**Hand-over after the visit: table tennis robot**

The customer makes table tennis equipment and sells to clubs and schools from a catalogue. Coaches want one player to train alone. They need a floor-standing robot that throws balls from behind the table and reuses those its net catches. They plan 1,500 a year, priced above the middle of the market. Cost matters, but returns matter more.

**Play**
- Balls of 40 to 40.6 mm, 2.7 g; at least 80 in store.
- 30 to 75 balls a minute, up to 12 m/s, leaving 0.8 to 1.1 m above the floor.
- Topspin, backspin, and sidespin both ways.
- Sideways aim 15 degrees each way, changing by itself from ball to ball. Height aim by hand, from 15 degrees down to 30 up.

**Handling**
- At most 15 kg, without net and control box.
- Within 600 by 450 mm of floor and 1.2 m high at any aim.
- One person rolls it about and lifts it over thresholds by its upright.
- Children reach into the ball store. Nothing moving there may push a finger harder than 5 N.
- The club clears a cracked ball itself, with hand tools, in ten minutes.

**Must fit**
- Their catch net, on a 12 mm post. It hangs below the 760 mm table top and pulls down with 20 N, 0.4 m ahead of the post.
- Their wired control box: RS-485, 4-pin M16 plug.
- 230 V mains, about 100 W, to EN 60335-1. Dry, dusty halls.

**Their shop**
They assemble, paint and do light machining. They buy from foundries, moulders, sheet-metal and tube shops, spring makers, rubber and foam firms, joiners, printers, forges and electronics assemblers.

## Design

## What the brief asks of the parts

- Lifting: 14.6 kg × 9.81 = 143 N through the upright.
- Net: 20 N × 0.445 m from the upright's axis = 8.9 N m.
- At 75 balls a minute, the head has 0.8 s to change sides.
- A ball at 12 m/s carries ½ × 0.0027 × 12² = 0.19 J.

## Balls arrive low and leave high

| Choice | Option | At the brief's limits | Result |
|---|---|---|---|
| Ball store | Above the head | Over 1 m up; the net hangs below 760 mm, so balls cannot run in | Out |
| | Low, with a bucket chain | 0.83 m of lift needs a 1.7 m loop beside the upright | Out: many moving parts |
| | Low, balls pushed up as a queue | 21 balls in the rise weigh 0.56 N | Chosen |
| Throwing | One wheel and a shoe | Spin rises with speed | Out |
| | Three wheels | Wheel motors alone take 3 × 1.1 A × 24 V = 79 W; with the rest, over 100 W | Out |
| | Two wheels on a head that rolls | 53 W | Chosen; sidespin is set by hand |
| Side aim | Turn the whole upright | The net swings too | Out |
| | Turn the head only | Head and yoke move, about 1.4 kg | Chosen |

The bowl's rim is 529 mm up. The balls climb inside the riser, a 46 × 2 mm tube that is also the upright. Its 42 mm bore leaves 0.7 mm all round the largest ball.

## One ball per pocket

A four-pocket wheel in the base takes balls from the bowl's neck, carries them round a 42.5 mm duct and pushes them into the riser. With the retaining spring's 0.4 N, the queue resists with about 1 N. Five times that for friction in the bends is 5 N × 45 mm = 0.23 N m. The worm gear motor gives 0.65 N m × 116/32 = 2.4 N m before losses. The worm holds the queue when the motor stops.

A ball can be nipped at the inlet. The board therefore limits forward torque to 1 N m, or about 20 N on the ball, backs the wheel off and tries again. Three tries stop it.

Balls bridge over an outlet, so a stirrer runs from the same motor. It makes 3.625 × 24/40 = 2.175 turns per feed wheel turn. Its two-ended bar thus sweeps the outlet 4.35 times for four balls. The bar is a close-wound coil that folds back from a finger. The feed wheel lies about 150 mm below the outlet, beyond a finger's reach.

## An upright that gets lifted

The riser is guided over 75 mm, from the duct's socket to the top cap's upper face. A clamp collar under the spine's top carries the lift. With 2 kN in its screw it holds about 2 × 2,000 × 0.15 = 600 N. If the machine is held level by the riser, 143 N × 0.5 m ÷ 2,900 mm³ gives 25 MPa in the tube, which yields at about 170 MPa. A bulkhead in the spine leads the moment down to four M6 bolts, with steel sleeves so that the plastic does not lose their preload.

The rear rod and the slim conduit carry cables but no weight. Each has 0.8 mm of end play, so the riser alone sets the height of the pan unit.

## Aiming with balls running through the joint

**Pan.** Balls pass up the pan axis, so the spindle has a 43 mm bore and runs in two 50 × 65 × 7 bearings. The head's 0.9 kg at 0.13 m loads them with about 70 N, against 6.1 kN rated. Reaching 90 degrees a second in 0.1 s takes about 0.4 N m (0.025 kg m²). The stepper gives 0.55 × 1/1.2 × 5 = 2.3 N m at the 1 A it is driven with.

**Tilt.** A coil spring neck keeps the path open while the head tilts. The head's weight turns it with 0.9 × 9.81 × 0.06 = 0.53 N m. The lock knob should hold about 1 N m, an estimate.

**Roll.** The barrel turns 90 degrees each way, with a detent every 45 degrees.

## Throwing

The treads stand 37 mm apart and press on a 40 mm ball with about 13 N each, over 23 mm of travel. That gives 2 × 13 × ⅔ × 0.023 = 0.40 J times the friction coefficient, so 12 m/s needs 0.5. The 48 mm wheels run at 8,000 rpm, or 20 m/s at the tread. Different wheel speeds give topspin or backspin.

A 12 m/s ball takes 0.0004 N m s from each wheel. The motor's 0.028 N m restores that in under 20 ms.

## Materials and processes at 1,500 a year

This volume pays for moulds but not for stamping dies, so flat parts are laser-cut.

| Pieces | Material | Process and what it asks |
|---|---|---|
| Base | Grey iron | Sand cast, for weight low down; draft, 8.5 mm wall |
| Spine, side covers | ABS V0 | Moulded, as they enclose the mains; slides for the spine's end holes |
| Cap, hoods, bezels, ducts, bowl, rim, pan housing, deck, stepped cover, trims, dial, motor caps, hubs | ABS | Moulded; draft, thin even walls |
| Turret, arms, tilt collar, wheel carriers, feed pinion, crown gear | PA6-GF30 | Moulded; stiff where loads meet |
| Feed wheel, feed gear, cluster gear, pan sector | Acetal | Moulded; run dry |
| Wheel guards; treads | Polycarbonate; foam | Moulded |
| Riser, bowl neck, rod, conduit, barrel | Aluminium 6063 | Sawn tube; barrel turned and milled |
| Net clamp halves | Aluminium 6063 | Slices of extrusion |
| Bearing sleeve, spindle, spacer, roll sleeve; riser collar | Aluminium 6061 | Turned; laser-cut |
| Shafts, dial pin, lock stud | Free-cutting steel | Turned |
| Motor plates, straps | Galvanised steel | Laser-cut |
| Pan pinion, wheel arbors | Brass | Turned; pinion hobbed |
| Spring neck, stirring bar; retaining spring | Stainless spring steel | Coiled; cut and bent |
| Badges, jam door, dial scale | Acrylic | Laser-cut |
| Main board | FR4 | Two layers |

Motors, supply, bearings, bushes, castors, switches, connectors, knob and fasteners are bought.

## Leads

The mains passes a two-pole switch and a 2 A fuse to an enclosed 24 V, 108 W supply. The earth core has its own screw on bare iron. The switch sits on the spine, so no wire hangs on a cover. Stepper and home switch leads climb the rod. The wheel leads climb the conduit to plugs under the pan housing, then hang in free loops to the head.

## Assembly and service

Base, spine and electrics come first, then the feeder, left loose until the tubes are in. Once the riser's collar is clamped, bowl, net clamp, pan unit and head follow, and the side covers close last. A worn throwing wheel comes off after three guard screws and one wheel screw. For a cracked ball, four cover screws and two door screws open the duct.

## Check against the brief

The model that follows still lacks the stirrer's slipping hub called for below, and must not be released without it.

- **Ball size:** met; the narrowest bore is 42 mm.
- **Store of 80:** to be tested; about 95 estimated.
- **30 to 75 a minute:** the drive is met, as 75 needs 68 of the motor's 100 rpm. Filling of the pockets is to be tested.
- **12 m/s:** to be tested; depends on tread friction.
- **Spin directions:** met.
- **Side aim:** met, 18 degrees each way; a full swing takes about 0.5 s.
- **Height aim:** met, 20 down to 35 up; the knob's hold is to be tested.
- **Launch height:** met, 0.91 to 1.00 m.
- **Mass:** met only as drawn, 14.6 kg: 6.7 kg of base and 7.9 kg of all else. The first castings are to be weighed, as only 0.4 kg is left, and 0.5 mm more wall uses that up (6.7 kg × 0.5 ÷ 8.5). The base's drawing must therefore limit it to 7.1 kg.
- **Floor space:** met, 495 by 447 mm with the castors swung out.
- **Height:** met, 1.08 m at full tilt with the head partly rolled.
- **Lifting:** tube and collar met; the moulded cap and spine are to be tested.
- **Net:** post diameter and height met, with the clamp's top at 651 mm; its grip, and whether the net empties into the bowl, are to be tested. The socket is open below, and a post without a shoulder would drop through, so a 3 mm cross pin at the socket's foot carries it.
- **Control box:** plug and RS-485 met. Whether the box sends at least once a second, without which the firmware stops the motors, is to be tested.
- **Finger force:** missed within about 20 mm of the stirrer's shaft, where the bar pushes harder than 5 N; further out to be tested, with 2 to 5 N estimated. A smooth round hub of 20 mm radius must hold the bar, in place of the shaft's cross hole, and always slip on the shaft below 5 N × 0.02 m = 0.1 N m. Its spring, its friction faces and the bar's way past the shaft have to be worked out; whether it still slips when dusty and worn, and whether the bar still frees bridged balls, is to be tested.
- **Cracked ball in ten minutes:** to be tested.
- **100 W:** about 90 W estimated in steady running; to be tested.
- **EN 60335-1:** to be tested.
- **Dusty halls, few returns:** not shown. Vents of 1.6 to 3.4 mm in the covers and motor caps let dust in, so gears, motor brushes and the optical home switch need an endurance run in it.
- **Price:** not costed.

Weak spots still open:
- There is no emergency stop, only the rear switch. The board's firmware therefore also stops all motors once the control link has been silent for a second. The customer is to be asked whether the control box has a stop button.
- The castors have no brakes. If one catches, about 24 N at the head can tip the machine sideways (143 N × 0.16 m ÷ 0.94 m), or 23 N forward with the net on ((143 N × 0.18 m − 20 N × 0.20 m) ÷ 0.94 m). For this the base carries the castors 180 mm each side of the middle, just within the 450 mm, and the front pair 264 mm ahead of the riser. On a smaller base, with the rear pair 149 mm out and the front pair 75 mm out and 194 mm ahead, 12 N would do. Pushing it against a threshold is to be tested. To be steadier sideways, the machine needs a wider or heavier base than the brief allows, and the customer must decide on that before release. Forward, a longer base would help; the floor space allows one, but only 0.4 kg is left for it.
- The mains parts lie behind the right side cover. Screws through both covers would loosen it along with the left one, so each cover has four of its own, and the right one stays on. The spine still has openings for cables, so the mains plug must be pulled before a cracked ball is cleared. As someone will forget, the openings must be closed round the cables, or a test finger must show that it reaches nothing live through them.
- Wide balls just behind the net need up to 29 degrees of pan and are out of reach; the brief asks for 15.

design.py (build123d, millimetres) builds the pieces and their assembly, and ends with product, the parts list, where each made piece names the folder of its shop programs. Its other words: bodies: what moves as one, the first standing still; joins: how the copies of a body hold; joints: a tree, each at 0 in the pose drawn; stops: copies that meet at the end of a range; couples: gears, screws, belts and cables; followers: pushed along until they touch; springs: their two ends; cables: drawn only; order: each copy with the way it comes from, and how far; show: about six seconds of the product at work; yearly: how many are made in a year; spec: the ratings, loads, sizes and flows of such a product; drives: what moves each axis; tools: tool points with their payload; tolerances: datums, sizes and fits that matter, by piece. Part 1 of 4:

FILE: design.py
"""Floor-standing table tennis robot: one head, two throwing wheels, a ball feeder in the base."""

import math
from collections import namedtuple
from functools import cache

from build123d import *


# ---------------------------------------------------------------- sizes used throughout
WALL = 2.5  # of the mouldings
DRAFT = 1.0
SLIGHT = 0.6  # draft on ribs, bosses and in bores
TUBE_D, TUBE_BORE = 46, 42  # riser and bowl neck
TUBE_SOCKET_D, TUBE_LEAD_IN = TUBE_D + 0.4, 0.8  # takes the tube at its largest
ROD_X, ROD_D, ROD_BORE = -90, 18, 15
CONDUIT_X, CONDUIT_D, CONDUIT_BORE = -31, 12, 10
STIRRER_X, NECK_X = 115, 175
SHAFT_D, SHAFT_PLAY = 8, 0.04
BUSH_D, BUSH_L, BUSH_FLANGE_D, BUSH_FLANGE = 12, 8, 16, 2
BUSH_SEAT = BUSH_D - 0.08
CLIP_GROOVE_D, CLIP_T = 6, 0.7  # DIN 6799
PIN_D, PIN_HOLE = 3, 2.98  # reamed, in metal
GRIP = 0.1  # of an 8 mm shaft or pin in plastic
DOG_D, DOG_L, DOG_HOLE = 2.5, 2, 3  # the point of an ISO 4028 M4 set screw, which pins a tube
PILOT = {2.2: 1.75, 2.9: 2.3, 3.5: 2.8}  # for tapping screws in plastic
CLEAR = {2.2: 2.6, 2.5: 2.9, 2.9: 3.4, 3: 3.4, 3.5: 4, 4: 4.5, 6: 6.6}
INSERTS = {4: (5.6, 8.1), 5: (6.4, 9.5)}  # hole and length of heat-set inserts, which are 0.7 larger over their knurl
PITCH = {2.5: 0.45, 3: 0.5, 4: 0.7, 5: 0.8, 6: 1, 8: 1.25}

# ---------------------------------------------------------------- base (its top face is z = 0)
BASE_TOP, BASE_DEPTH, BASE_WALL, BASE_EDGE = 67, 22, 8.5, 7.5
BASE_SIDE = [(-127, -183, 19), (-97, -181, 22), (26, -145, -100), (179, -105, -60), (264, -178, 25)]
WAIST, WAIST_RELIEF = (4, 20, 134, 144), 5.5  # the skirt is shallower between the wings
CASTOR_H, CASTOR_D, CASTOR_W, CASTOR_TRAIL, CASTOR_STEM = 49, 40, 40, 16, 10
CASTORS = [(-112, -180, -8), (-112, 180, -18), (264, -180, 175), (264, 180, 175)]  # x, y, the way each trails
SPINE_BOLTS = [(x, y) for x in (-24, 213) for y in (-17, 17)]
LIMITER_D, LIMITER_L, BOLT_WASHER_D, BOLT_WASHER_T = 10, 4, 18, 1.6  # steel sleeves take the bolts' preload
EARTH_AT, SPOT_FACE_D, SPOT_FACE = (-116, -14), 14, 1.5

# ---------------------------------------------------------------- housing (x forward, y up from the base, z to the right)
HOUSE_X0, HOUSE_X1, HOUSE_H = -141, 242, 218
HOUSE_CORNERS = (10, 10, 42, 13)  # rear foot, front foot, front top, rear top
SPINE_HALF, SPINE_WALL = 28.5, 3.5
WEB_Z0, WEB_Z1, WEB_X = -5.5, -2.5, -27
BULKHEAD = (-38.2, -35.4)
TIES = [(-127, 14), (228, 14), (224, 188), (-114, 201)]  # the screws of each cover
TIE_SEAT = 31
CORD_Y, CORD_Z, CORD_D, CORD_HOLE = 29, 13, 6, 11
CAP_H, CAP_REAR_X, CAP_FRONT_X, CAP_SCREW_X, CAP_SEAT = 46, -94, 177.5, 59, 10
CAP_SCREWS = [(x, y) for x in (-43, -29, 146) for y in (-20, 20)]  # from below, four of them beside the bulkhead
STIRRER_BOSS_D, STIRRER_BOSS_H, STIRRER_SINK = 31, 23, 5
COVER_Z, COVER_EDGE = 52, 8
PANEL_Z, PANEL = 58, (-128, 100, 70, 192)
SWELL_Z, SWELL_REAR, SWELL_FOOT, SWELL_STEP = 65, -122, 19, (62, 96)
VENT_X, VENT_Y, VENT_L, VENT_W, VENT_PITCH = -65.5, 55.5, 19, 2.2, (22, 4.4)
SWITCH_Y, SWITCH_Z, SWITCH_HOLE = 43, 37.5, (27, 11)
SWITCH_TAB_HALF, SWITCH_TAB_TOP, SWITCH_TAB_T, SWITCH_FRAME = 16.5, 45.5, 2.7, 2
TAB_RIB_PITCH, TAB_RIB_W, TAB_RIB_L, TAB_RIB_LAP, TAB_RIB_LEAD_IN = 12, 1.5, 12, 2, 10  # in the right cover, behind the switch's tab
HOOD_Z, HOOD_BOX, HOOD_ROUND = 82, (51, 177, 147, 211), (139, 152, 38)
HOOD_DIMPLE = (151, 190.5)
HOOD_SCREWS, HOOD_SEAT = [(120, 137), (158, 137)], 70
BADGE_AT, BEZEL_D, BEZEL_H, BADGE_D, BADGE_T = (140, 156), 50, 6, 40, 1.5

# ---------------------------------------------------------------- feeder
FEED_AT, FEED_R, POCKETS, STAR_R, STAR_HALF = (162, 89), 45, 4, 62, 4
POCKET_R, STAR_WEB, TOOTH_ANGLE, TOOTH_R = 21.5, 3, 31, 5  # a tooth lifts the following ball away at 45 degrees
DUCT_R, ELBOW_R, SOCKET_Y, DUCT_SOCKET_D = 21.25, 75, 188, TUBE_D + 0.8
DUCT_SCREWS = [(34, 196), (62, 112), (100, 15), (130, 160), (0, 38)]
DUCT_EARS = [(-29.5, 170), (-29.5, 110), (200, 19), (229, 150)]
DUCT_HUB = (18, -14)  # the faces that take the bushes, right and left
DOOR, DOOR_R, DOOR_Z, DOOR_T, DOOR_SCREWS = [(180, 160), (201, 120)], 22.25, 23, 3, [(206, 170), (173, 114)]  # over the feed wheel's inlet
TUBE_SCREW_Y, TUBE_BOSS_Z = 197, 31.5
GEAR_M, PINION_TEETH, FEED_TEETH, BEVEL_TEETH, CROWN_TEETH = 1.25, 32, 116, 24, 40
GEAR_Z, GEAR_TOP, GEAR_WEB, GEAR_PIN_Z, CROWN_PIN = 29, 37, 3, 22.2, 25
MOTOR_X = STIRRER_X + GEAR_M * PINION_TEETH
MOTOR_Y = FEED_AT[1] + math.sqrt((GEAR_M * (PINION_TEETH + FEED_TEETH) / 2) ** 2 - (FEED_AT[0] - MOTOR_X) ** 2)
PLATE_Z, PLATE_T, PINION_STOP = 41, 2, (146, 174)
PLATE_POSTS, POST_CORE = [(78, 203), (78, 159), (210, 175)], 30
FEED_MOTOR_HOLES = [(x, y) for x in (-35, 13) for y in (-15, 15)]
BALL_SWITCH_AT, BALL_SWITCH_PITCH = (31.5, 150), 9.5  # a ball lifts the roller by 4.3
SUPPLY_AT, SUPPLY_HOLES = (-87.5, 123.5), [(x, y) for x in (-38.5, 38.5) for y in (-52.5, 52.5)]
BOARD_AT, BOARD_SIZE, BOARD_T, BOARD_Z = (-86, 124), (88, 96), 1.6, -13.5
BOARD_HOLES = [(x, y) for x in (-39, 39) for y in (-43, 43)]
SOCKETS = {"plus": (-4, -40), "minus": (0, -40), "control": (24, -40), "stepper": (20, 40), "home switch": (2, 40), "upper wheel": (-14, 40), "lower wheel": (-28, 40),
           "feed motor": (-37, 7), "ball switch": (-37, -14)}
FUSE_AT = (-84, 12)

# ---------------------------------------------------------------- columns and bowl
CAP_TOP = BASE_TOP + HOUSE_H + CAP_H
TUBE_FOOT = BASE_TOP + SOCKET_Y + 0.3  # the sockets' floors have draft
END_PLAY = 0.8  # of the rod and the conduit: the riser alone sets the pan unit's height
RISER_COLLAR_T, RISER_COLLAR_GAP, PINCH_X, PINCH_HALF = 8, 8, 38, 12
CLAMP_Z, CLAMP_WALL, CLAMP_HALF, CLAMP_SCREW_Y, CLAMP_EAR = 617, 3, 34, 30, 4
CLAMP_H = 34
NET_SOCKET_X, NET_SOCKET_D, NET_PIN_D, NET_STOP_Z = 45, 19, 12, 4
BOWL_Z, BOWL_SOCKET, BOWL_SCREW_Z, BOWL_SCREW_ANGLES = 350, 22, 11, (0, 120, 240)
# rear, front, half width, corner radius, height at the rear and at the front, wall
BOWL_ROWS = [(-25.2, 25.2, 25.2, 25.2, 0, 0, 3.7), (-25.6, 25.6, 25.6, 25.6, 20, 20, 3.8), (-26, 26, 26, 26, 34, 34, 3.4), (-33, 33, 32, 32, 46, 48, 2.6),
             (-72, 78, 60, 56, 50, 66, 2.5), (-105, 117, 85, 67, 55, 90, 2.5), (-123, 149, 96, 68, 70, 116, 2.5), (-128, 158.5, 98.8, 68, 112, 142, 2.5),
             (-129.4, 160.4, 100.5, 68.5, 160, 162, 2.5), (-130.2, 161.2, 101.2, 69.2, 176, 176, 2.5)]
RIM_BOX, RIM_CORNER, RIM_Z0, RIM_Z1, RIM_W, RIM_SCREW_Z = (-133, 164, -104, 104), 72, 165, 179, 12, 170
RIM_LUG = (6.2, 13.6)  # from the rim's outside
STIR_BAR_Z, STIR_BAR_D, STIR_WIRE, STIR_BAR_REACH = 422, 5, 1, 54  # one of its two ends sweeps the outlet for each ball

# ---------------------------------------------------------------- pan unit (z from the underside of its housing)
PAN_Z, PAN_RANGE, PAN_STOP = 796, 18, 21
PAN_R, PAN_REAR_R, PAN_STEP_X, PAN_H, PAN_RIM, PAN_DRAFT, PAN_WALL = 41, 34, -13, 47, 58, 1.2, 2.8
PAN_BAND, PAN_BAND_Z = 1.2, 39
RISER_TOP, ROD_TOP, CONDUIT_TOP, CONDUIT_BOSS, PAN_COLLAR = 8, 22, 1, 5, 12
RISER_SCREW_Z, RISER_SCREW_ANGLES = 4.4, (20, 90)
LEAD_HOLES, LEAD_D = [(-40, -23), (-49, -10)], 3.5
LEAD_SOCKET, LEAD_SOCKET_H, LEAD_PLUG_OUT = (7, 8), 13, 7
BEARING_D, BEARING_OD, BEARING_W, BEARINGS_Z = 50, 65, 7, (18.5, 35)
SPINDLE_JOURNAL_D, SLEEVE_SEAT_D = BEARING_D - 0.02, BEARING_OD - 0.01
SLEEVE_TOP, SLEEVE_SCREW_Z = 48.8, 45
SPINDLE_BORE, SPINDLE_FOOT, SPINDLE_FLANGE_D, SPINDLE_FLANGE_Z, SPINDLE_SPIGOT_D = 43, 11.5, 68, 49.3, 48.1
TURRET_SCREW_R, TURRET_SCREW_ANGLES = 30.5, (0, 120, 240)
PAN_M, PAN_PINION_TEETH, PAN_WHEEL_TEETH, SECTOR_TEETH, SECTOR_Z, SECTOR_T, SECTOR_W = 1, 24, 120, 14, 53.3, 3.5, 5
SECTOR_HUB_D, PAN_BACKLASH = 70, 0.08
STEPPER_X = -PAN_M * (PAN_PINION_TEETH + PAN_WHEEL_TEETH) / 2
STEPPER_HOLES = [(x, y) for x in (-15.5, 15.5) for y in (-15.5, 15.5)]
STEPPER_POSTS = [(x, y) for x in (-66, -100) for y in (-30, 30)]
PAN_PINION_Z, PAN_PINION_HUB, PAN_PINION_W = 45, 8, 6
VANE_R, HOME_Z, HOME_EARS = 52, 37, (-9.5, 9.5)
DECK_X0, DECK_X1, DECK_HALF, DECK_Z0, DECK_Z1, DECK_SCREW_Z = -140, -35.5, 43.8, 50, 66, 43
STRAP_X, STRAP_L, STRAP_W, STRAP_T, STRAP_Y, STRAP_SCREWS = -18, 22, 8, 1.5, 41.2, (-6.5, 0)
LID_STEPS = [(-140, -43, 43.3, 73.5), (-137.5, -46, 37, 106.5), (-113, -46, 33.2, 135.5)]  # rear, front, half width, top
LID_WALL, LID_SCREWS, LID_SEAT = 2, [(-127, -26), (-127, 26)], 94
LID_VENT_X, LID_VENT_Z, LID_VENTS, LID_VENT_PITCH, LID_VENT = -78, 118.5, 12, 4.2, (1.6, 20)
TURRET_R, TURRET_Z0, TURRET_Z1, TURRET_COLLAR = 50, 59, 65, 9
ARM_Y0, ARM_Y1, ARM_FOOT, ARM_HEAD_R, ARM_SCREWS = 41, 48, (-27, 21), 15, [(-6, 75), (11, 77)]
TRIM_CORNERS, TRIM_H = [(-17, 68.5, 2.5), (15, 68.5, 2.5), (35.5, 118, 6)], 4.5
TRIM_PEGS, TRIM_PEG_D = [(16, 93), (29, 110)], 3

# ---------------------------------------------------------------- head (stations are measured from the tilt axis along the barrel)
PIVOT_X, PIVOT_Z, TILT, TILT_RANGE = 74, 147.5, -9, (-20, 35)
COIL_R, COIL_WIRE, COIL_BEND_R, COIL_PITCH, COIL_BENT_TURNS = 23, 2, 58.5, 3.7, 26
COIL_FOOT_CLAMP, COIL_HEAD_CLAMP = (28.3, 165, 11.2), (28.7, 115)  # radius, angle and height of the washers that reach between its turns
COLLAR_R, COLLAR_STEP_R, COLLAR_REAR, COLLAR_FRONT, COLLAR_TUBE_R, COLLAR_TUBE_END = 39, 34.5, -8, 9.5, 28.7, 24
WASHER_T, PAD_HALF, PAD_REAR = 1.6, 13.5, -6
TILT_LUG_R, TILT_LUG_Y = (8.4, 13), 35.2
PAD_Y = ARM_Y0 - WASHER_T
JOURNAL_D, GROOVE_AT, KEEPER_D, KEEPER_UP, KEEPER_Y = 52, 5, 6, 27.7, (-19, 61)
ROLL_PLAY = 0.4  # of the journal in its moulded bore
ROLL_FLANGE_D, ROLL_FLANGE, ROLL_STOP_R, DETENTS = 68, (24.3, 27.5), 30.8, (-90, -45, 0, 45, 90)
DIAL_D, DIAL_Y0, DIAL_Y1, DIAL_HUB_Y, SCALE_D, SCALE_T = 45, 67, 86, 53, 41, 1
DIAL_FLAT, DIAL_KEY, PIN_SCREW_Y = 3, (60, 76), 31.5
KNOB_D, KNOB_H, KNOB_THREAD, LOCK_WASHER_T = 25, 16, 9, 1.2
BARREL_D, BARREL_SEAT_D, MUZZLE, WHEEL_AT, WHEEL_OFF = 48, 46, 98, 66, 42.5
WINDOW = (40.5, 84, 14.2)  # from, to, half width
WHEEL_D, WHEEL_W, HUB_D, HUB_WEB = 48, 20, 37, (-6, -3)
DRUM_R, DRUM = 37, (10.5, 31)
FLANGE_R, FLANGE_Z, FLANGE_TOP, CUP_R, CUP_END, END_CAP_T = 33, 21, 25, 23, 86, 4
NOSE_D, NOSE_Z, MOTOR_SEAT = 45, 11.5, 14.5  # the motor's front bush stands at the wheel's side
CUP_SCREW_R, GUARD_SCREW_R, GUARD_ANGLES, GUARD_END = 20.7, 29.5, (185, 270, 355), -14
CARRIER_SCREWS = [(42, 27), (86, 33)]  # station, seat
LEAF_AT, LEAF_T, LEAF_W, LEAF_BEND, LEAF_ANGLE, LEAF_RAMP, LEAF_CURL, LEAF_TIP = 35, 0.15, 8, 41, 35, 9.5, 55, 1
ARBOR_D, ARBOR_END, ARBOR_SCREW_Z, MOTOR_SHAFT_D, MOTOR_FLAT = 16, 9.5, 5.5, 3.175, 1.3
DRIVE_PEGS, DRIVE_PEG_D, DRIVE_PEG_L = [(0, -6), (0, 6)], 2.4, 2.5

# ---------------------------------------------------------------- frames
X, Y, Z = Vector(1, 0, 0), Vector(0, 1, 0), Vector(0, 0, 1)
ORIGIN = [(0, 0)]
SIDE = Pos(0, 0, BASE_TOP) * Rot(90, 0, 0)
BOWL = Pos(NECK_X, 0, BOWL_Z)
PAN = Pos(0, 0, PAN_Z)
ARMS = PAN * Rot(90, 0, 0)
HEAD = Pos(PIVOT_X, 0, PAN_Z + PIVOT_Z) * Rot(0, -TILT, 0)
ALONG = HEAD * Rot(0, 90, 0)  # z along the barrel, x down
RIGHT, LEFT = HEAD * Rot(90, 0, 0), HEAD * Rot(-90, 0, 0)  # z out along the tilt axis
MOTORS = [side * Pos(WHEEL_AT, -WHEEL_OFF) for side in (RIGHT, LEFT)]  # lower, upper

# ---------------------------------------------------------------- features
Drilled = namedtuple("Drilled", "at along d depth tap", defaults=[None])


def polar(r, angle, z=0):
    return Vector(r * math.cos(math.radians(angle)), r * math.sin(math.radians(angle)), z)


def lean(height, draft=DRAFT):
    return height * math.tan(math.radians(draft))


def about(centre, spots):
    return [(centre[0] + x, centre[1] + y) for x, y in spots]


def ring_of(r, angles):
    return [tuple(polar(r, a))[:2] for a in angles]


def outline(corners, inset=0.0):
    """The face inside a band laid anticlockwise round circles (x, y, r). r < 0 is a hollow corner, r = 0 a sharp one."""
    outward = [math.degrees(math.atan2(b[1] - a[1], b[0] - a[0]) - math.acos((a[2] - b[2]) / math.dist(a[:2], b[:2])))
               for a, b in zip(corners, corners[1:] + corners[:1])]
    bends = []
    for (x, y, r), a, b in zip(corners, outward[-1:] + outward, outward):
        if r == 0 or 0 < r < inset + 0.2:
            turn = (b - a + 180) % 360 - 180
            bends.append([Vector(x, y) + polar((r - inset) / math.cos(math.radians(turn / 2)), a + turn / 2)])
        else:
            turn = (b - a) % 360 if r > 0 else -((a - b) % 360)
            bends.append([Vector(x, y) + polar(r - inset, a + turn * k / 2) for k in range(3)])
    edges = []
    for bend, following in zip(bends, bends[1:] + bends[:1]):
        edges += [Edge.make_three_point_arc(*bend)] if len(bend) == 3 else []
        edges.append(Edge.make_line(bend[-1], following[0]))
    return Face(Wire(edges))


def oblong(x0, x1, y0, y1, r=0, inset=0.0):
    a, b, c, d = r if isinstance(r, tuple) else (r,) * 4
    return outline([(x0 + a, y0 + a, a), (x1 - b, y0 + b, b), (x1 - c, y1 - c, c), (x0 + d, y1 - d, d)], inset)


def polygon(points):
    return Face(Wire.make_polygon(points))


def disc(d, at=(0, 0)):
    return Face(Wire.make_circle(d / 2, Plane(at)))


def prism(face, z0, z1, draft=DRAFT, edge=0):
    """The face extruded from z0 to z1. It narrows by the draft on its way, and its far edge is rounded."""
    solid = Solid.extrude(Pos(0, 0, z0) * face, Z * (z1 - z0))
    if draft:
        solid = solid.draft([f for f in solid.faces() if abs(f.normal_at().Z) < 1e-6], Plane((0, 0, z0), z_dir=Z * (z1 - z0)), draft)
    return solid.fillet(edge, solid.edges().filter_by_position(Axis.Z, z1 - 1e-4, z1 + 1e-4)) if edge else solid


def peg(d, at, way, length, draft=0):
    plane = Plane(at, x_dir=-Z if abs(Vector(way).Z) < 1e-9 else None, z_dir=way)
    return Solid.make_cone(d / 2, d / 2 - lean(length, draft), length, plane) if draft else Solid.make_cylinder(d / 2, length, plane)


def pegs(d, spots, z0, z1, draft=SLIGHT):
    return [peg(d, (x, y, z0), Z * (z1 - z0), abs(z1 - z0), draft) for x, y in spots]


def block(x0, x1, y0, y1, z0, z1):
    (x0, x1), (y0, y1), (z0, z1) = sorted((x0, x1)), sorted((y0, y1)), sorted((z0, z1))
    return Solid.make_box(x1 - x0, y1 - y0, z1 - z0, Plane((x0, y0, z0)))


def turned(profile):
    """A profile of (radius, z) revolved about z."""
    return Solid.revolve(polygon([(r, 0, z) for r, z in profile]), 360, Axis.Z)


def socket_room(d, at, floor, mouth, lead):
    """The room for a tube that comes from below, with draft and a lead-in."""
    r = d / 2 + lean(floor - mouth, SLIGHT)
    return turned([(0, floor), (d / 2, floor), (r, mouth + lead), (r + lead, mouth), (0, mouth)]).translate(Vector(at))


def cut(shapes):
    add(shapes, mode=Mode.SUBTRACT)


def pad(*sizes, **more):
    add(prism(*sizes, **more))


def pocket(*sizes, **more):
    cut(prism(*sizes, **more))


def boss(*sizes, **more):
    add(pegs(*sizes, **more))


def bore(*sizes, **more):
    cut(pegs(*sizes, **more))


def drill(holes):
    cut([peg(h.tap or h.d, Vector(h.at) - Vector(h.along) * 0.5, h.along, h.depth + 0.5) for h in holes])


def tapped(size, at, along, depth):
    return Drilled(tuple(at), tuple(along), round(size - PITCH[size], 1), depth, size)


def drilled_from(blank, holes):
    with BuildPart() as piece:
        add(blank)
        drill(holes)
    return piece.part


def mirrored(shape):
    with BuildPart() as piece:
        add(shape)
        mirror(about=Plane.XY, mode=Mode.REPLACE)
    return piece.part


def flank(module, teeth, r, backlash):
    """Half the angle of a 20 degree involute tooth at radius r."""
    involute = lambda a: math.tan(a) - a
    base = module * teeth / 2 * math.cos(math.radians(20))
    return math.degrees((math.pi / 2 - backlash / module) / teeth + involute(math.radians(20)) - involute(math.acos(min(base / r, 1))))


def tooth_edges(module, teeth, middles, backlash=0.15):
    """The edges of the teeth at those angles, each with the root that follows it."""
    pitch, edges = module * teeth / 2, []
    radii = (pitch - 1.25 * module, pitch, pitch + module)
    for middle in middles:
        rising, falling = ([polar(r, middle + way * flank(module, teeth, r, backlash)) for r in radii] for way in (-1, 1))
        following = polar(radii[0], middle + 360 / teeth - flank(module, teeth, radii[0], backlash))
        edges += [Edge.make_three_point_arc(*rising), Edge.make_line(rising[2], falling[2]), Edge.make_three_point_arc(*falling[::-1]), Edge.make_line(falling[0], following)]
    return edges


def spur(module, teeth, phase=0.0, backlash=0.15):
    return Face(Wire(tooth_edges(module, teeth, [phase + 360 * k / teeth for k in range(teeth)], backlash)))


def bevel_teeth(teeth, mate, toe, heel, phase=0.0):
    """Straight bevel teeth about z with their apex at the origin, between two shares of the cone's length."""
    cone = math.atan2(teeth, mate)
    middle = Vector(math.sin(cone), 0, math.cos(cone)) * (GEAR_M / 2 * math.hypot(teeth, mate))
    out, like = Vector(math.cos(cone), 0, -math.sin(cone)), teeth / math.cos(cone)
    heights = [GEAR_M * h for h in (-1.7, -0.5, 0, 0.5, 1)]
    halves = [r * math.sin(math.radians(flank(GEAR_M, like, r, 0.2))) for r in (GEAR_M * like / 2 + max(h, -0.8 * GEAR_M) for h in heights)]
    section = [middle + out * h + Y * (way * t) for way in (1, -1) for h, t in list(zip(heights, halves))[::way]]
    tooth = Solid.make_loft([Wire.make_polygon([p * share for p in section]) for share in (toe, heel)], ruled=True)
    return [tooth.rotate(Axis.Z, phase + 360 * k / teeth) for k in range(teeth)]


# ---------------------------------------------------------------- base and housing
BASE_CORNERS = BASE_SIDE + [(x, -y, r) for x, y, r in BASE_SIDE[::-1]]
CASTOR_SEAT = CASTOR_H - BASE_TOP
BASE_HOLES = ([tapped(8, (x, y, CASTOR_SEAT), Z, 14.5) for x, y, _ in CASTORS] + [tapped(4, (*EARTH_AT, 0), -Z, BASE_WALL + 3)]
              + [Drilled((x, y, 0), (0, 0, -1), CLEAR[6], BASE_WALL + 3) for x, y in SPINE_BOLTS])


@cache
def base_casting():
    with BuildPart() as base:
        pad(outline(BASE_CORNERS), -BASE_WALL, 0, 2, BASE_EDGE)
        pad(outline(BASE_CORNERS), -BASE_WALL, -BASE_DEPTH, 2, 2)
        pocket(outline(BASE_CORNERS, BASE_WALL + 0.5), -BASE_DEPTH, -BASE_WALL, 3, 3)  # hollow underside
        within = prism(outline(BASE_CORNERS, BASE_WALL / 2), -BASE_WALL, CASTOR_SEAT, 0)
        for x, y, _ in CASTORS:  # bosses that run out into the skirt
            add(prism(outline([(x, y, 10.5), (x, y + math.copysign(20, y), 10.5)]), -BASE_WALL, CASTOR_SEAT, 4, 1) & within)
        with BuildSketch(Plane.XZ):
            Polygon(*[(x, rise - BASE_DEPTH) for x, rise in zip(WAIST, (0, WAIST_RELIEF, WAIST_RELIEF, 0))][::-1], align=None)
        extrude(amount=70, both=True, mode=Mode.SUBTRACT)
    return base.part


def make_base():
    with BuildPart() as base:
        add(base_casting())
        drill(BASE_HOLES)
        bore(SPOT_FACE_D, [EARTH_AT], 0, -SPOT_FACE, 0)  # bare iron under the earth tag
    return base.part


def house_face(inset=0.0, over=0.0, corners=HOUSE_CORNERS):
    return oblong(HOUSE_X0, HOUSE_X1, -over, HOUSE_H + over, corners, inset)


SPINE_PARTING = (WEB_Z0 + WEB_Z1) / 2


def spine_top_holes():
    top = lambda d, x, y0, y1, z=0: peg(d, (x, y0, z), -Y, y0 - y1)
    through = HOUSE_H - SPINE_WALL - 1
    return [top(TUBE_D + 1.5, 0, HOUSE_H, through), top(TUBE_D + 1.5, NECK_X, HOUSE_H, through), top(ROD_BORE - 1, ROD_X, HOUSE_H, through),
            top(CONDUIT_BORE - 0.4, CONDUIT_X, HOUSE_H, through), top(CONDUIT_D + 0.2, CONDUIT_X, HOUSE_H, HOUSE_H - 1.5),
            top(BUSH_SEAT, STIRRER_X, HOUSE_H + 3, through), top(PILOT[3.5], CAP_SCREW_X, HOUSE_H + CAP_SEAT, through),
            *[top(CLEAR[4], x, HOUSE_H, through, z) for x, z in CAP_SCREWS]]


def spine_rod_socket():
    return peg(ROD_D + 0.1, (ROD_X, HOUSE_H, 0), Y, 6, -DRAFT)


def spine_foot_holes():
    return [peg(d, (x, 0, -y), Y, SPINE_WALL + 1) for d, (x, y) in [(16, EARTH_AT)] + [(LIMITER_D - 0.06, spot) for spot in SPINE_BOLTS]]


SWITCH_X = HOUSE_X0 + lean(SPINE_HALF - SPINE_PARTING, SLIGHT)


def spine_rear_holes():
    """For the two cords and the switch."""
    high, wide = SWITCH_HOLE
    window = block(HOUSE_X0 - 1, HOUSE_X0 + SPINE_WALL + 1, SWITCH_Y - high / 2, SWITCH_Y + high / 2, SWITCH_Z - wide / 2, SWITCH_Z + wide / 2)
    return [peg(CORD_HOLE, (HOUSE_X0 - 1, CORD_Y, z), X, SPINE_WALL + 2) for z in (-CORD_Z, CORD_Z)] + [window]


def switch_tab(x0, x1, more=0.0, draft=SLIGHT, edge=0):
    half = SWITCH_TAB_HALF + more
    return prism(oblong(x0, x1, SWITCH_Y - half, SWITCH_Y + half), SPINE_HALF, SWITCH_TAB_TOP + more, draft, edge)


def switch_notch(play=0.2):
    """Its sides lean, because the cover's mould shuts off on them."""
    return switch_tab(HOUSE_X0 - SWITCH_FRAME - 3, HOUSE_X0 + 6, play, 3.5)


def make_spine():
    corners, board_posts = (3, 3, *HOUSE_CORNERS[2:]), about(BOARD_AT, BOARD_HOLES) + [FUSE_AT]
    hole, long = INSERTS[4]
    with BuildPart() as web:  # carries the supply, the board and the duct
        pad(oblong(HOUSE_X0, WEB_X, 0, HOUSE_H), WEB_Z0, WEB_Z1, 0)
        pad(polygon([(WEB_X, 0), (HOUSE_X1, 0), (HOUSE_X1, 41), (193, 24), (185, 8), (WEB_X, 8)]), WEB_Z0, WEB_Z1, 0)
        pad(polygon([(223, 144), (HOUSE_X1, 134), (HOUSE_X1, HOUSE_H), (214, HOUSE_H), (214, 180)]), WEB_Z0, WEB_Z1, 0)
        add(prism(house_face(2, 0, corners), WEB_Z0, WEB_Z1, 0), mode=Mode.INTERSECT)
        for window in ((-102, WEB_X + 6, 192, HOUSE_H + 6), (-66, -52, 32, 52)):  # cable ways
            pocket(oblong(*window, 4), WEB_Z0, WEB_Z1, 0)
    with BuildPart() as spine:
        for edge in (SPINE_HALF, -SPINE_HALF):
            pad(house_face(0, 0.5, corners), SPINE_PARTING, edge, SLIGHT)
        for edge in (SPINE_HALF, -SPINE_HALF):
            pocket(house_face(SPINE_WALL, 0, corners), SPINE_PARTING, edge, -SLIGHT)
        add(block(HOUSE_X0, HOUSE_X1, 0, HOUSE_H, -SPINE_HALF, SPINE_HALF), mode=Mode.INTERSECT)  # flat foot and top
        add(web.part)
        for edge in (SPINE_HALF, -SPINE_HALF):  # the bulkhead leads the mast's moment down to the bolts, and parts the mains from the feeder
            pad(oblong(*BULKHEAD, 1, HOUSE_H - 1), SPINE_PARTING, edge, SLIGHT)
        for x, y in SPINE_BOLTS:  # pads as thick as the sleeves are long
            high = LIMITER_L + lean(abs(y + SPINE_PARTING) - BOLT_WASHER_D / 2, SLIGHT)
            pad(oblong(x - 13, x + 13, 1, high), SPINE_PARTING, math.copysign(SPINE_HALF, -y), SLIGHT)
        add(switch_tab(SWITCH_X, SWITCH_X + SWITCH_TAB_T) & switch_notch(0))  # carries the switch, which stays when the cover comes off
        boss(10.6, TIES, WEB_Z1, SPINE_HALF)
        boss(10.6, TIES, WEB_Z0, -SPINE_HALF)
        boss(7.2, DUCT_EARS, WEB_Z0, -14)
        boss(6.4, board_posts, WEB_Z0, BOARD_Z)
        for edge, foot in ((SPINE_HALF, WEB_Z1), (-SPINE_HALF, WEB_Z0)):
            core = edge - math.copysign(long + 1, edge)
            bore(hole, TIES, edge, core, 0)  # for heat-set inserts
            bore(hole, TIES, core, foot)
        bore(PILOT[3.5], DUCT_EARS, WEB_Z1, -14, 0)
        bore(PILOT[2.9], board_posts, WEB_Z1, BOARD_Z, 0)
        bore(CLEAR[3], about(SUPPLY_AT, SUPPLY_HOLES), WEB_Z0, WEB_Z1, 0)
        for d, x, high in ((23, ROD_X, 6), (17, STIRRER_X, 2.5), (8, CAP_SCREW_X, CAP_SEAT)):
            add(peg(d, (x, HOUSE_H, 0), Y, high, DRAFT))
        cut(spine_rod_socket())
        cut(spine_top_holes() + spine_foot_holes() + spine_rear_holes())
    return spine.part


def cap_body(inset=0.0):
    return prism(outline([(CAP_REAR_X, 0, SPINE_HALF), (CAP_FRONT_X, 0, SPINE_HALF)], inset), 0, CAP_H - inset, SLIGHT, 0 if inset else 2)


def make_top_cap():
    roof, top, (hole, long) = CAP_H - WALL, CAP_H + STIRRER_BOSS_H, INSERTS[4]
    stirrer, screw, conduit, seat = [(STIRRER_X, 0)], [(CAP_SCREW_X, 0)], [(CONDUIT_X, 0)], top - STIRRER_SINK
    with BuildPart() as cap:
        add(cap_body())
        pad(disc(STIRRER_BOSS_D, stirrer[0]), CAP_H, top, DRAFT, 1.5)
        boss(24, [(ROD_X, 0)], CAP_H, CAP_H + 6)
        cut(cap_body(WALL))
        bore(STIRRER_BOSS_D - 2 * WALL, stirrer, roof, seat - WALL, DRAFT)
        boss(16.6, stirrer, seat - WALL, seat - BUSH_L + BUSH_FLANGE)
        bore(19, stirrer, top, seat)
        bore(BUSH_SEAT, stirrer, seat, seat - BUSH_L, 0)
        for x in (-60, 40, 86, CAP_SCREWS[-1][0]):  # ribs
            pad(oblong(x - 0.9, x + 0.9, 1 - SPINE_HALF, SPINE_HALF - 1), roof, roof - 9, SLIGHT)
        boss(11.6, screw, roof, CAP_SEAT)
        bore(8, screw, CAP_H, CAP_SEAT + WALL)
        bore(CLEAR[3.5], screw, CAP_SEAT, CAP_SEAT + WALL, 0)
        boss(10.6, CAP_SCREWS, roof, 0)
        for x, y in CAP_SCREWS:
            pad(oblong(x - 3, x + 3, *sorted((y, math.copysign(SPINE_HALF - 1.5, y)))), roof, 0, SLIGHT)
        bore(hole, CAP_SCREWS, 0, long + 1, 0)  # for heat-set inserts
        bore(hole, CAP_SCREWS, long + 1, roof, 0.5)
        boss(53, ORIGIN, roof, 0)  # the riser's sleeve, which runs round the conduit and into both side walls
        boss(18, conduit, roof, 0)
        pad(oblong(-12, 12, 1.5 - SPINE_HALF, SPINE_HALF - 1.5), roof, 0, SLIGHT)
        pocket(oblong(-9, 9, WALL - SPINE_HALF, SPINE_HALF - WALL), 0, roof, SLIGHT)
        pocket(oblong(CONDUIT_X, 0, -3, 3), 0, roof, SLIGHT)
        bore(TUBE_SOCKET_D, [(0, 0), (NECK_X, 0)], CAP_H, 0, -SLIGHT)
        bore(CONDUIT_D + 0.3, conduit, CAP_H, 0, -SLIGHT)
        with Locations([Rot(0, 0, way * angle) for angle in (25, 60, 120, 155) for way in (-1, 1)]):  # crush ribs take up the tube's tolerance
            pad(oblong(TUBE_D / 2, TUBE_D / 2 + 1.5, -1.2, 1.2), CAP_H, CAP_H - 15, SLIGHT)
        bore(TUBE_D + 2 * TUBE_LEAD_IN, [(0, 0), (NECK_X, 0)], CAP_H, CAP_H - TUBE_LEAD_IN, 45)
        bore(ROD_D + 0.2, [(ROD_X, 0)], CAP_H + 6, roof, -SLIGHT)
    return cap.part


def hood_outline(inset=0.0):
    (x0, x1, y0, y1), (x, y, r) = HOOD_BOX, HOOD_ROUND
    return outline([(x0 + 10, y0 + 10, 10), (x - r - 4, y0 - 4, -4), (x, y, r), (x1 - 10, y1 - 10, 10), (x0 + 10, y1 - 10, 10)], inset)


@cache
def cover_body(inset=0.0):
    """The right cover as a solid; with an inset, the room inside it."""
    (step_x, step_y), root = SWELL_STEP, COVER_Z - inset
    swell = [(SWELL_REAR + 11, SWELL_FOOT + 11, 11), (FEED_AT[0], SWELL_FOOT + 74, 74), (161, 192, 11), (step_x + 11, 192, 11), (step_x - 4, step_y + 4, -4), (SWELL_REAR + 11, step_y - 11, 11)]
    with BuildPart() as body:
        pad(oblong(*PANEL, 9, inset), root - 3, PANEL_Z - inset, 5, 5.5 - inset)
        pad(outline(swell, inset), root - 3, SWELL_Z - inset, 5, 7 - inset)
        pocket(hood_outline(-0.2 - inset), root - 3, SWELL_Z, -SLIGHT)  # the hood's seat
        pad(house_face(inset), SPINE_HALF, root, DRAFT, COVER_EDGE - inset)
    return body.part


def cover_shell():
    root = COVER_Z - WALL
    with BuildPart() as cover:
        add(cover_body())
        cut(cover_body(WALL))
        pocket(oblong(55, 174.5, 157, 205, 3), root - 1, COVER_Z + 1, 0)  # the feed motor's window
        boss(10.6, HOOD_SCREWS, COVER_Z, HOOD_SEAT)
        bore(6.6, HOOD_SCREWS, root, HOOD_SEAT - WALL)
        bore(CLEAR[2.9], HOOD_SCREWS, HOOD_SEAT - WALL, HOOD_SEAT, 0)
        boss(12.6, TIES, COVER_Z - 2, SPINE_HALF)  # screw wells
        bore(8.4, TIES, COVER_Z, TIE_SEAT)
        bore(CLEAR[4], TIES, SPINE_HALF, TIE_SEAT, 0)
        for x in (-45, 125):  # lugs that stand inside the spine
            for wall, way in ((0, 1), (HOUSE_H, -1)):
                pad(oblong(x - 1, x + 1, *sorted((wall + way * 1.5, wall + way * 8))), COVER_Z - 6, SPINE_HALF + 0.3, SLIGHT)
                pad(oblong(x - 1, x + 1, *sorted((wall + way * 3.6, wall + way * 8))), root + 0.5, SPINE_HALF - 3, SLIGHT)
        with Locations((VENT_X, VENT_Y)), GridLocations(*VENT_PITCH, 3, 12):
            pocket(oblong(-VENT_L / 2, VENT_L / 2, -VENT_W / 2, VENT_W / 2), SWELL_Z - WALL - 0.5, SWELL_Z + 0.5, 0)
    return cover.part


def tab_ribs():
    """They stand behind the free edge of the switch's tab and take a push on the switch. Their slope leads them past the tab."""
    root, tip = COVER_Z - WALL / 2, SWITCH_TAB_TOP - TAB_RIB_LAP
    face = SWITCH_X + SWITCH_TAB_T - lean(root - SWITCH_TAB_TOP, TAB_RIB_LEAD_IN)
    with BuildPart() as ribs:
        with Locations((0, SWITCH_Y)), GridLocations(0, TAB_RIB_PITCH, 1, 3):
            pad(oblong(HOUSE_X0, face + TAB_RIB_L, -TAB_RIB_W / 2, TAB_RIB_W / 2), root, tip, SLIGHT)
        add(prism(oblong(face, face + TAB_RIB_L, SWITCH_Y - SWITCH_TAB_HALF, SWITCH_Y + SWITCH_TAB_HALF), root, tip, TAB_RIB_LEAD_IN), mode=Mode.INTERSECT)
        add(cover_body(WALL / 2), mode=Mode.INTERSECT)
    return ribs.part


def make_right_cover():
    with BuildPart() as cover:
        add(cover_shell())
        add(switch_tab(HOUSE_X0 - SWITCH_FRAME, HOUSE_X0 + 10, 2.7, DRAFT, 0.8) - cover_body(WALL))  # the frame round the switch
        cut(switch_notch())
        add(tab_ribs())
    return cover.part


def make_left_cover():
    return mirrored(cover_shell())


def hood_body(inset=0.0):
    return prism(hood_outline(inset), COVER_Z, HOOD_Z - inset, DRAFT, 6 - inset)


@cache
def make_right_hood():
    with BuildPart() as hood:
        add(hood_body())
        cut(hood_body(2.2))
        boss(6.2, HOOD_SCREWS, HOOD_Z - 2, HOOD_SEAT)
        bore(PILOT[2.9], HOOD_SCREWS, HOOD_SEAT, HOOD_Z - 2)
        bore(30, [BADGE_AT], HOOD_Z - 2.2, HOOD_Z, 0)  # for the bezel's spigot
        bore(2.5, [HOOD_DIMPLE], HOOD_Z, HOOD_Z - 0.8, 10)
    return hood.part


def make_left_hood():
    return mirrored(make_right_hood())


def make_badge_bezel():
    floor = BEZEL_H - BADGE_T - 0.5
    with BuildPart() as bezel:
        pad(disc(BEZEL_D), 0, BEZEL_H, 3, 2)
        bore(BADGE_D + 0.4, ORIGIN, BEZEL_H, floor, 2)
        boss(29.8, ORIGIN, 0, -2, 0)
        bore(25, ORIGIN, -2, floor - 2, 2)
    return bezel.part


def make_badge():
    with BuildPart() as badge:
        pad(disc(BADGE_D), 0, BADGE_T, 0)
    return badge.part


# ---------------------------------------------------------------- feeder
COUNTER_AT = (STIRRER_X, MOTOR_Y)


def ball_path():
    """Down from the neck, round the front of the feed wheel, back along the floor and up into the riser."""
    (x, y), floor = FEED_AT, FEED_AT[1] - FEED_R
    with BuildLine() as path:
        Line((NECK_X, HOUSE_H), (NECK_X, SOCKET_Y))
        for end in (((NECK_X + x + FEED_R) / 2, (SOCKET_Y + y) / 2), (x + FEED_R, y), (x, floor)):
            TangentArc(path.wire() @ 1, end, tangent=path.wire() % 1)
        Line((x, floor), (ELBOW_R, floor))
        TangentArc((ELBOW_R, floor), (0, floor + ELBOW_R), tangent=-X)
        Line((0, floor + ELBOW_R), (0, HOUSE_H))
    return path.wire()


def channel(r):
    return Solid.sweep(Face(Wire.make_circle(r, Plane((NECK_X, HOUSE_H, 0), x_dir=-Z, z_dir=-Y))), ball_path())


def trough(r, x, y0, y1, draft=SLIGHT):
    """Half a round socket along y, with draft on its ends."""
    return (peg(2 * r, (x, y0, 0), Y, y1 - y0) & prism(oblong(x - r - 1, x + r + 1, y0, y1), 0, r + 1, draft)).solid()


RISER_COLLAR_Y = HOUSE_H - SPINE_WALL - RISER_COLLAR_T
DUCT_TOP = RISER_COLLAR_Y - 1


@cache
def duct_shell():
    (a, b, c, d), (_, _, e, _, f), (g, _, _) = DUCT_EARS, DUCT_SCREWS, PLATE_POSTS
    flange = [(*f, 7), (*e, 6), (*c, 7), (*FEED_AT, 74), (*d, 7), (202, 200, 4), (149, 200, 4), (140, 190, -4), (90, 190, -4), (*g, 7), (62, 210, -6), (-21, 200, 4), (-31, 183, -5),
              (*a, 5), (*b, 5)]
    with BuildPart() as duct:
        add(channel(DUCT_R + WALL))
        add(block(HOUSE_X0, HOUSE_X1, 0, SOCKET_Y - 1, 1, SPINE_HALF), mode=Mode.INTERSECT)
        pad(outline(flange), 0, WALL, 0)
        boss(2 * (STAR_R + 2 + WALL), [FEED_AT], 0, STAR_HALF + 1 + WALL, 3)
        add([trough(DUCT_SOCKET_D / 2 + WALL, x, SOCKET_Y - WALL, DUCT_TOP) for x in (0, NECK_X)])
        cut(channel(DUCT_R))
        bore(2 * (STAR_R + 2), [FEED_AT], 0, STAR_HALF + 1, 3)
        cut([trough(DUCT_SOCKET_D / 2, x, SOCKET_Y, HOUSE_H) for x in (0, NECK_X)])
        cut([peg(DUCT_SOCKET_D + 2, (x, DUCT_TOP, 0), -Y, 2, 45) for x in (0, NECK_X)])  # lead-ins
        bore(CLEAR[3.5], DUCT_EARS, 0, WALL, 0)
    return duct.part


def duct_hub(face):
    boss(17.4, [FEED_AT], STAR_HALF + 1 + WALL, face)
    bore(BUSH_SEAT, [FEED_AT], face, face - BUSH_L + BUSH_FLANGE, 0)
    bore(11, [FEED_AT], face, 0)


BALL_SWITCH_SCREWS = about(BALL_SWITCH_AT, [(0, -BALL_SWITCH_PITCH / 2), (0, BALL_SWITCH_PITCH / 2)])


def make_right_duct():
    x, y = BALL_SWITCH_AT
    with BuildPart() as duct:
        add(duct_shell())
        duct_hub(DUCT_HUB[0])
        boss(12.6, [COUNTER_AT], 0, 14)
        bore(SHAFT_D - GRIP, [COUNTER_AT], 0, 14, 0)
        boss(4.6, [PINION_STOP], WALL, GEAR_Z - 0.4)  # keeps the pinion on the motor's shaft
        boss(9.6, PLATE_POSTS, WALL, PLATE_Z)
        bore(5.6, PLATE_POSTS, 0, POST_CORE)
        bore(PILOT[3.5], PLATE_POSTS, POST_CORE, PLATE_Z, 0)
        bore(CLEAR[2.9], DUCT_SCREWS, 0, WALL, 0)
        bore(CLEAR[2.2], BALL_SWITCH_SCREWS, 0, WALL, 0)
        pocket(oblong(DUCT_R - 2.4, x - 7.4, y - 11, y + 11, 1), 0, DUCT_R, -DRAFT)  # the ball switch reaches in here
    return duct.part


TUBE_SCREWS = [(0, TUBE_SCREW_Y), (NECK_X, TUBE_SCREW_Y)]
LEFT_DUCT_HOLES = [tapped(4, (x, y, -TUBE_BOSS_Z), Z, 12) for x, y in TUBE_SCREWS]


DOOR_CORE = DOOR_Z - 9


def door_well(more=0.0):
    return outline([(*end, DOOR_R + more) for end in DOOR])


def door_face(inset=0.0):
    (upper, lower), (front, rear), r = DOOR, DOOR_SCREWS, DOOR_R + WALL
    return outline([(*upper, r), (*rear, 7), (*lower, r), (*front, 7)], inset)


def make_jam_door():
    """A cracked ball is taken out here, and the feed run backward empties the duct."""
    with BuildPart() as door:
        pad(door_face(), 0, DOOR_T, 0)
        bore(CLEAR[4], DOOR_SCREWS, 0, DOOR_T, 0)
    return door.part


@cache
def left_duct_moulding():
    with BuildPart() as well:
        pad(door_well(WALL), 1, DOOR_Z, SLIGHT)
        boss(10.8, DOOR_SCREWS, 1, DOOR_Z)
        cut(channel(DUCT_R + 1))
        bore(2 * (STAR_R + 3), [FEED_AT], 0, STAR_HALF + 2, 0)
    with BuildPart() as duct:
        add(duct_shell())
        add(well.part)
        pocket(door_well(), 0, DOOR_Z, SLIGHT)
        pocket(door_face(-0.4), DOOR_Z, DOOR_Z + DOOR_T, -5)
        bore(INSERTS[4][0], DOOR_SCREWS, DOOR_Z, DOOR_CORE, 0)
        bore(6.2, DOOR_SCREWS, 0, DOOR_CORE)
        duct_hub(-DUCT_HUB[1])
        boss(12.6, [COUNTER_AT], 0, 10)
        bore(SHAFT_D + 0.1, [COUNTER_AT], 0, 7.3, 0)
        boss(6.4, DUCT_SCREWS, WALL, 11)
        bore(PILOT[2.9], DUCT_SCREWS, 0, 11, 0)
        boss(5, BALL_SWITCH_SCREWS, WALL, 7)
        bore(PILOT[2.2], BALL_SWITCH_SCREWS, 0, 7, 0)
        boss(8.6, TUBE_SCREWS, DUCT_SOCKET_D / 2 + 1, TUBE_BOSS_Z)
        bore(3, TUBE_SCREWS, TUBE_BOSS_Z, DUCT_R)
        mirror(about=Plane.XY, mode=Mode.REPLACE)
    return duct.part


def make_left_duct():
    return drilled_from(left_duct_moulding(), LEFT_DUCT_HOLES)

def make_feed_wheel():
    corners = ((STAR_R - TOOTH_R, -TOOTH_ANGLE, TOOTH_R), (FEED_R, 0, -POCKET_R), (STAR_R - TOOTH_R, TOOTH_ANGLE, TOOTH_R))
    star = [(*ring_of(r, [360 * k / POCKETS + a])[0], size) for k in range(POCKETS) for r, a, size in corners]
    with BuildPart() as wheel:
        for way in (1, -1):
            pad(outline(star), 0, way * STAR_HALF)
            pocket(outline(star, WALL), way * STAR_HALF, way * STAR_WEB / 2, 0)
            boss(15, ORIGIN, 0, way * STAR_HALF)
        pad(oblong(-12, 12, -3.8, 3.8, 2), 0, STAR_HALF, DRAFT)
        pad(oblong(-12, 12, -3.8, 3.8, 2), 0, -STAR_HALF, DRAFT)
        bore(SHAFT_D - GRIP, ORIGIN, -STAR_HALF - 1, STAR_HALF + 1, 0)
        pocket(oblong(-9.3, 9.3, -PIN_D / 2, PIN_D / 2), -PIN_D / 2, STAR_HALF + 1, -SLIGHT)  # takes the driving pin
    return wheel.part


SHAFT_R = (SHAFT_D - SHAFT_PLAY) / 2
FEED_CLIPS_Z = (DUCT_HUB[1] - BUSH_FLANGE - 0.3 - CLIP_T, GEAR_TOP)
FEED_SHAFT = (FEED_CLIPS_Z[0] - 3, GEAR_TOP + CLIP_T + 3)
FEED_SHAFT_HOLES = [Drilled((-SHAFT_R, 0, z), (1, 0, 0), d, SHAFT_D + 1) for z, d in ((0, PIN_HOLE), (GEAR_PIN_Z, PIN_D + 0.1))]


def grooved_shaft(z0, z1, grooves):
    with BuildPart() as shaft:
        Cylinder(SHAFT_R, z1 - z0, align=(Align.CENTER, Align.CENTER, Align.MIN))
        chamfer(shaft.edges().filter_by(GeomType.CIRCLE), 0.5)
        add(shaft.part.translate(Z * z0), mode=Mode.REPLACE)
        for groove in grooves:
            cut(turned([(CLIP_GROOVE_D / 2, groove), (SHAFT_D, groove), (SHAFT_D, groove + CLIP_T + 0.05), (CLIP_GROOVE_D / 2, groove + CLIP_T + 0.05)]))
    return shaft.part


def make_feed_shaft():
    return drilled_from(grooved_shaft(*FEED_SHAFT, FEED_CLIPS_Z), FEED_SHAFT_HOLES)


def gear_wheel(teeth, phase, hub, end):
    """Teeth on a rim, a web on one side, and a hub that stands out to its end on the other."""
    back, front = (GEAR_Z, GEAR_TOP) if end > GEAR_Z else (GEAR_TOP, GEAR_Z)
    pad(spur(GEAR_M, teeth, phase), GEAR_Z, GEAR_TOP, 0)
    bore(GEAR_M * (teeth - 2.5) - 4.4, ORIGIN, front, back + math.copysign(GEAR_WEB, front - back), 2)
    boss(hub, ORIGIN, back, end)


MESH = math.degrees(math.atan2(FEED_AT[1] - MOTOR_Y, FEED_AT[0] - MOTOR_X))
FEED_PHASE = MESH + 180 + ((MESH + 90) * PINION_TEETH + 180) / FEED_TEETH
FEED_GEAR_FOOT = DUCT_HUB[0] + BUSH_FLANGE + 0.2
CORED_D = SHAFT_D - 0.6  # the waist of a bore that is drilled to size after moulding


def make_feed_gear():
    with BuildPart() as gear:
        gear_wheel(FEED_TEETH, FEED_PHASE, 14, FEED_GEAR_FOOT)
        with PolarLocations(0, 6):
            pad(oblong(6, 69.5, -1, 1), GEAR_TOP - GEAR_WEB, GEAR_Z + 1)
        pad(oblong(-12, 12, -4, 4, 2), GEAR_TOP - GEAR_WEB, FEED_GEAR_FOOT, SLIGHT)
        bore(22, ring_of(44, range(30, 360, 60)), GEAR_TOP - GEAR_WEB, GEAR_TOP, 0)
        bore(SHAFT_D - GRIP, ORIGIN, GEAR_TOP, FEED_GEAR_FOOT, 0)
        pocket(oblong(-9.3, 9.3, -PIN_D / 2 - 0.06, PIN_D / 2 + 0.06), FEED_GEAR_FOOT, GEAR_TOP - GEAR_WEB, SLIGHT)  # drops over the shaft's loose cross pin, and shuts it in
    return gear.part


def make_feed_pinion():
    with BuildPart() as pinion:
        gear_wheel(PINION_TEETH, 0, 14, PLATE_Z - 1.2)
        pocket((disc(SHAFT_D - 0.03) - oblong(-5, 5, 3, 5)).face(), GEAR_Z, PLATE_Z, 0)  # for the motor's 8 mm D shaft
        bore(SHAFT_D + 0.6, ORIGIN, PLATE_Z, GEAR_TOP - 0.5, 3)
    return pinion.part


CLUSTER_FOOT, CLUSTER_TOP, CLUSTER_CORE = 14.2, PLATE_Z - 0.2, 20
BEVEL_TIP_R = 17.5  # the bevel's teeth stay inside the spur's root
CLUSTER_HOLES = [Drilled((0, 0, CLUSTER_TOP), (0, 0, -1), SHAFT_D + 0.1, CLUSTER_TOP - CLUSTER_FOOT + 3)]


@cache
def cluster_moulding():
    heel, root, web = GEAR_M * CROWN_TEETH / 2, GEAR_M * (BEVEL_TEETH - 2.9) / 2, GEAR_Z + GEAR_WEB
    narrow, wide = (root * z / heel - GEAR_WEB for z in (CLUSTER_CORE, web))
    with BuildPart() as cluster:
        add(bevel_teeth(BEVEL_TEETH, CROWN_TEETH, 0.74, 1.2))
        add(peg(2 * BEVEL_TIP_R, Z * web, -Z, web, DRAFT), mode=Mode.INTERSECT)
        add(turned([(0, CLUSTER_FOOT), (5.6, CLUSTER_FOOT), (root * 0.75, heel * 0.76), (root * (GEAR_Z + 1) / heel, GEAR_Z + 1), (0, GEAR_Z + 1)]))
        gear_wheel(PINION_TEETH, 180 / PINION_TEETH, 13, CLUSTER_TOP)
        cut(turned([(6.2, CLUSTER_CORE), (narrow, CLUSTER_CORE), (wide, web), (wide, CLUSTER_TOP), (5.9, CLUSTER_TOP)]))
        for end in (CLUSTER_FOOT, CLUSTER_TOP):
            bore(CORED_D, ORIGIN, GEAR_Z, end, -SLIGHT)
    return cluster.part


def make_cluster_gear():
    return drilled_from(cluster_moulding(), CLUSTER_HOLES)


CROWN_FOOT, CROWN_TOP = 12.9, HOUSE_H - SPINE_WALL - BUSH_FLANGE - 0.3 - MOTOR_Y
CROWN_BACK = 17.6
CROWN_HOLES = [Drilled((0, 0, CROWN_TOP), (0, 0, -1), SHAFT_D, CROWN_TOP - CROWN_FOOT + 3), Drilled((-7, 0, CROWN_PIN), (1, 0, 0), PIN_D, 15)]


@cache
def crown_moulding():
    web = CROWN_FOOT + GEAR_WEB
    with BuildPart() as crown:
        add(bevel_teeth(CROWN_TEETH, BEVEL_TEETH, 0.74, 1.05, 180 / CROWN_TEETH))
        add(turned([(0, CROWN_FOOT), (16.6, CROWN_FOOT), (17.7, 12), (26, CROWN_BACK), (26, 19.6), (18.5, web), (7, web), (6.8, CROWN_TOP), (0, CROWN_TOP)]))
        add(turned([(0, 0), (25, 0), (25.3, CROWN_BACK), (24.8, CROWN_TOP), (0, CROWN_TOP)]), mode=Mode.INTERSECT)
        for end in (CROWN_FOOT, CROWN_TOP):
            bore(CORED_D, ORIGIN, CROWN_BACK, end, -SLIGHT)
    return crown.part


def make_crown_gear():
    return drilled_from(crown_moulding(), CROWN_HOLES)


APEX = Pos(STIRRER_X, 0, BASE_TOP + MOTOR_Y)
STIRRER_BUSH_Z = CAP_TOP + STIRRER_BOSS_H - STIRRER_SINK
STIRRER_CLIP_Z = STIRRER_BUSH_Z + BUSH_FLANGE - APEX.position.Z
STIRRER_BAR_Z = STIR_BAR_Z - APEX.position.Z
STIRRER_SHAFT = (CROWN_FOOT, STIRRER_BAR_Z + STIR_BAR_D / 2 + 7.5)
STIRRER_HOLES = [tapped(4, Z * STIRRER_SHAFT[1], -Z, 14)] + [Drilled((-SHAFT_R, 0, z), (1, 0, 0), d, SHAFT_D + 1) for z, d in ((CROWN_PIN, PIN_HOLE), (STIRRER_BAR_Z, STIR_BAR_D + 0.1))]


def make_stirrer_shaft():
    return drilled_from(grooved_shaft(*STIRRER_SHAFT, [STIRRER_CLIP_Z]), STIRRER_HOLES)


def make_stirring_bar():
    """A close-wound coil, held at its middle. Each end folds back from a ball or a finger with 2 N at its tip and 4 N halfway."""
    return tube(STIR_BAR_D, STIR_BAR_D - 2 * STIR_WIRE, 2 * STIR_BAR_REACH)


FEED_MOTOR_SCREWS = about((MOTOR_X, MOTOR_Y), FEED_MOTOR_HOLES)


def make_feed_motor_plate():
    top, low, front = PLATE_POSTS
    with BuildPart() as plate:
        pad(outline([(*low, 7), (*FEED_MOTOR_SCREWS[2], 9), (*front, 7), (*FEED_MOTOR_SCREWS[3], 9), (*top, 7)]), 0, PLATE_T, 0)
        for d, spots in ((CLEAR[3.5], PLATE_POSTS), (CLEAR[4], FEED_MOTOR_SCREWS), (13.2, [(MOTOR_X, MOTOR_Y)]), (SHAFT_D + 0.2, [COUNTER_AT])):
            bore(d, spots, 0, PLATE_T, 0)
    return plate.part


def make_main_board():
    with BuildPart() as board:
        Box(*BOARD_SIZE, BOARD_T, align=(Align.CENTER, Align.CENTER, Align.MIN))
        bore(3.2, BOARD_HOLES, 0, BOARD_T, 0)
    return board.part


# ---------------------------------------------------------------- columns and bowl
RISER_L = PAN_Z + RISER_TOP - TUBE_FOOT
NECK_L = BOWL_Z + BOWL_SOCKET - TUBE_FOOT
ROD_L = PAN_Z + ROD_TOP - END_PLAY - BASE_TOP - HOUSE_H
CONDUIT_FOOT = BASE_TOP + HOUSE_H - 1.5
CONDUIT_L = PAN_Z + CONDUIT_TOP - END_PLAY - CONDUIT_FOOT


def tube_tap(d, angle, z, size=3):
    return tapped(size, polar(d / 2, angle, z), polar(-1, angle), 7)


def dog_hole(angle, z):
    return Drilled(tuple(polar(TUBE_D / 2, angle, z)), tuple(polar(-1, angle)), DOG_HOLE, 5)


FOOT_HOLE = dog_hole(90, BASE_TOP + TUBE_SCREW_Y - TUBE_FOOT)
RISER_HOLES = [FOOT_HOLE] + [dog_hole(a, PAN_Z + RISER_SCREW_Z - TUBE_FOOT) for a in RISER_SCREW_ANGLES]
# The bowl stands on the neck's end; its three screws work in shear only, and their tips stay out of the balls' way.
NECK_HOLES = [FOOT_HOLE] + [tube_tap(TUBE_D, a, BOWL_Z + BOWL_SCREW_Z - TUBE_FOOT) for a in BOWL_SCREW_ANGLES]


def tube(d, inside, length, holes=()):
    with BuildPart() as piece:
        with BuildSketch():
            Circle(d / 2)
            Circle(inside / 2, mode=Mode.SUBTRACT)
        extrude(amount=length)
        if holes:
            drill(holes)
    return piece.part


def make_riser():
    return tube(TUBE_D, TUBE_BORE, RISER_L, RISER_HOLES)
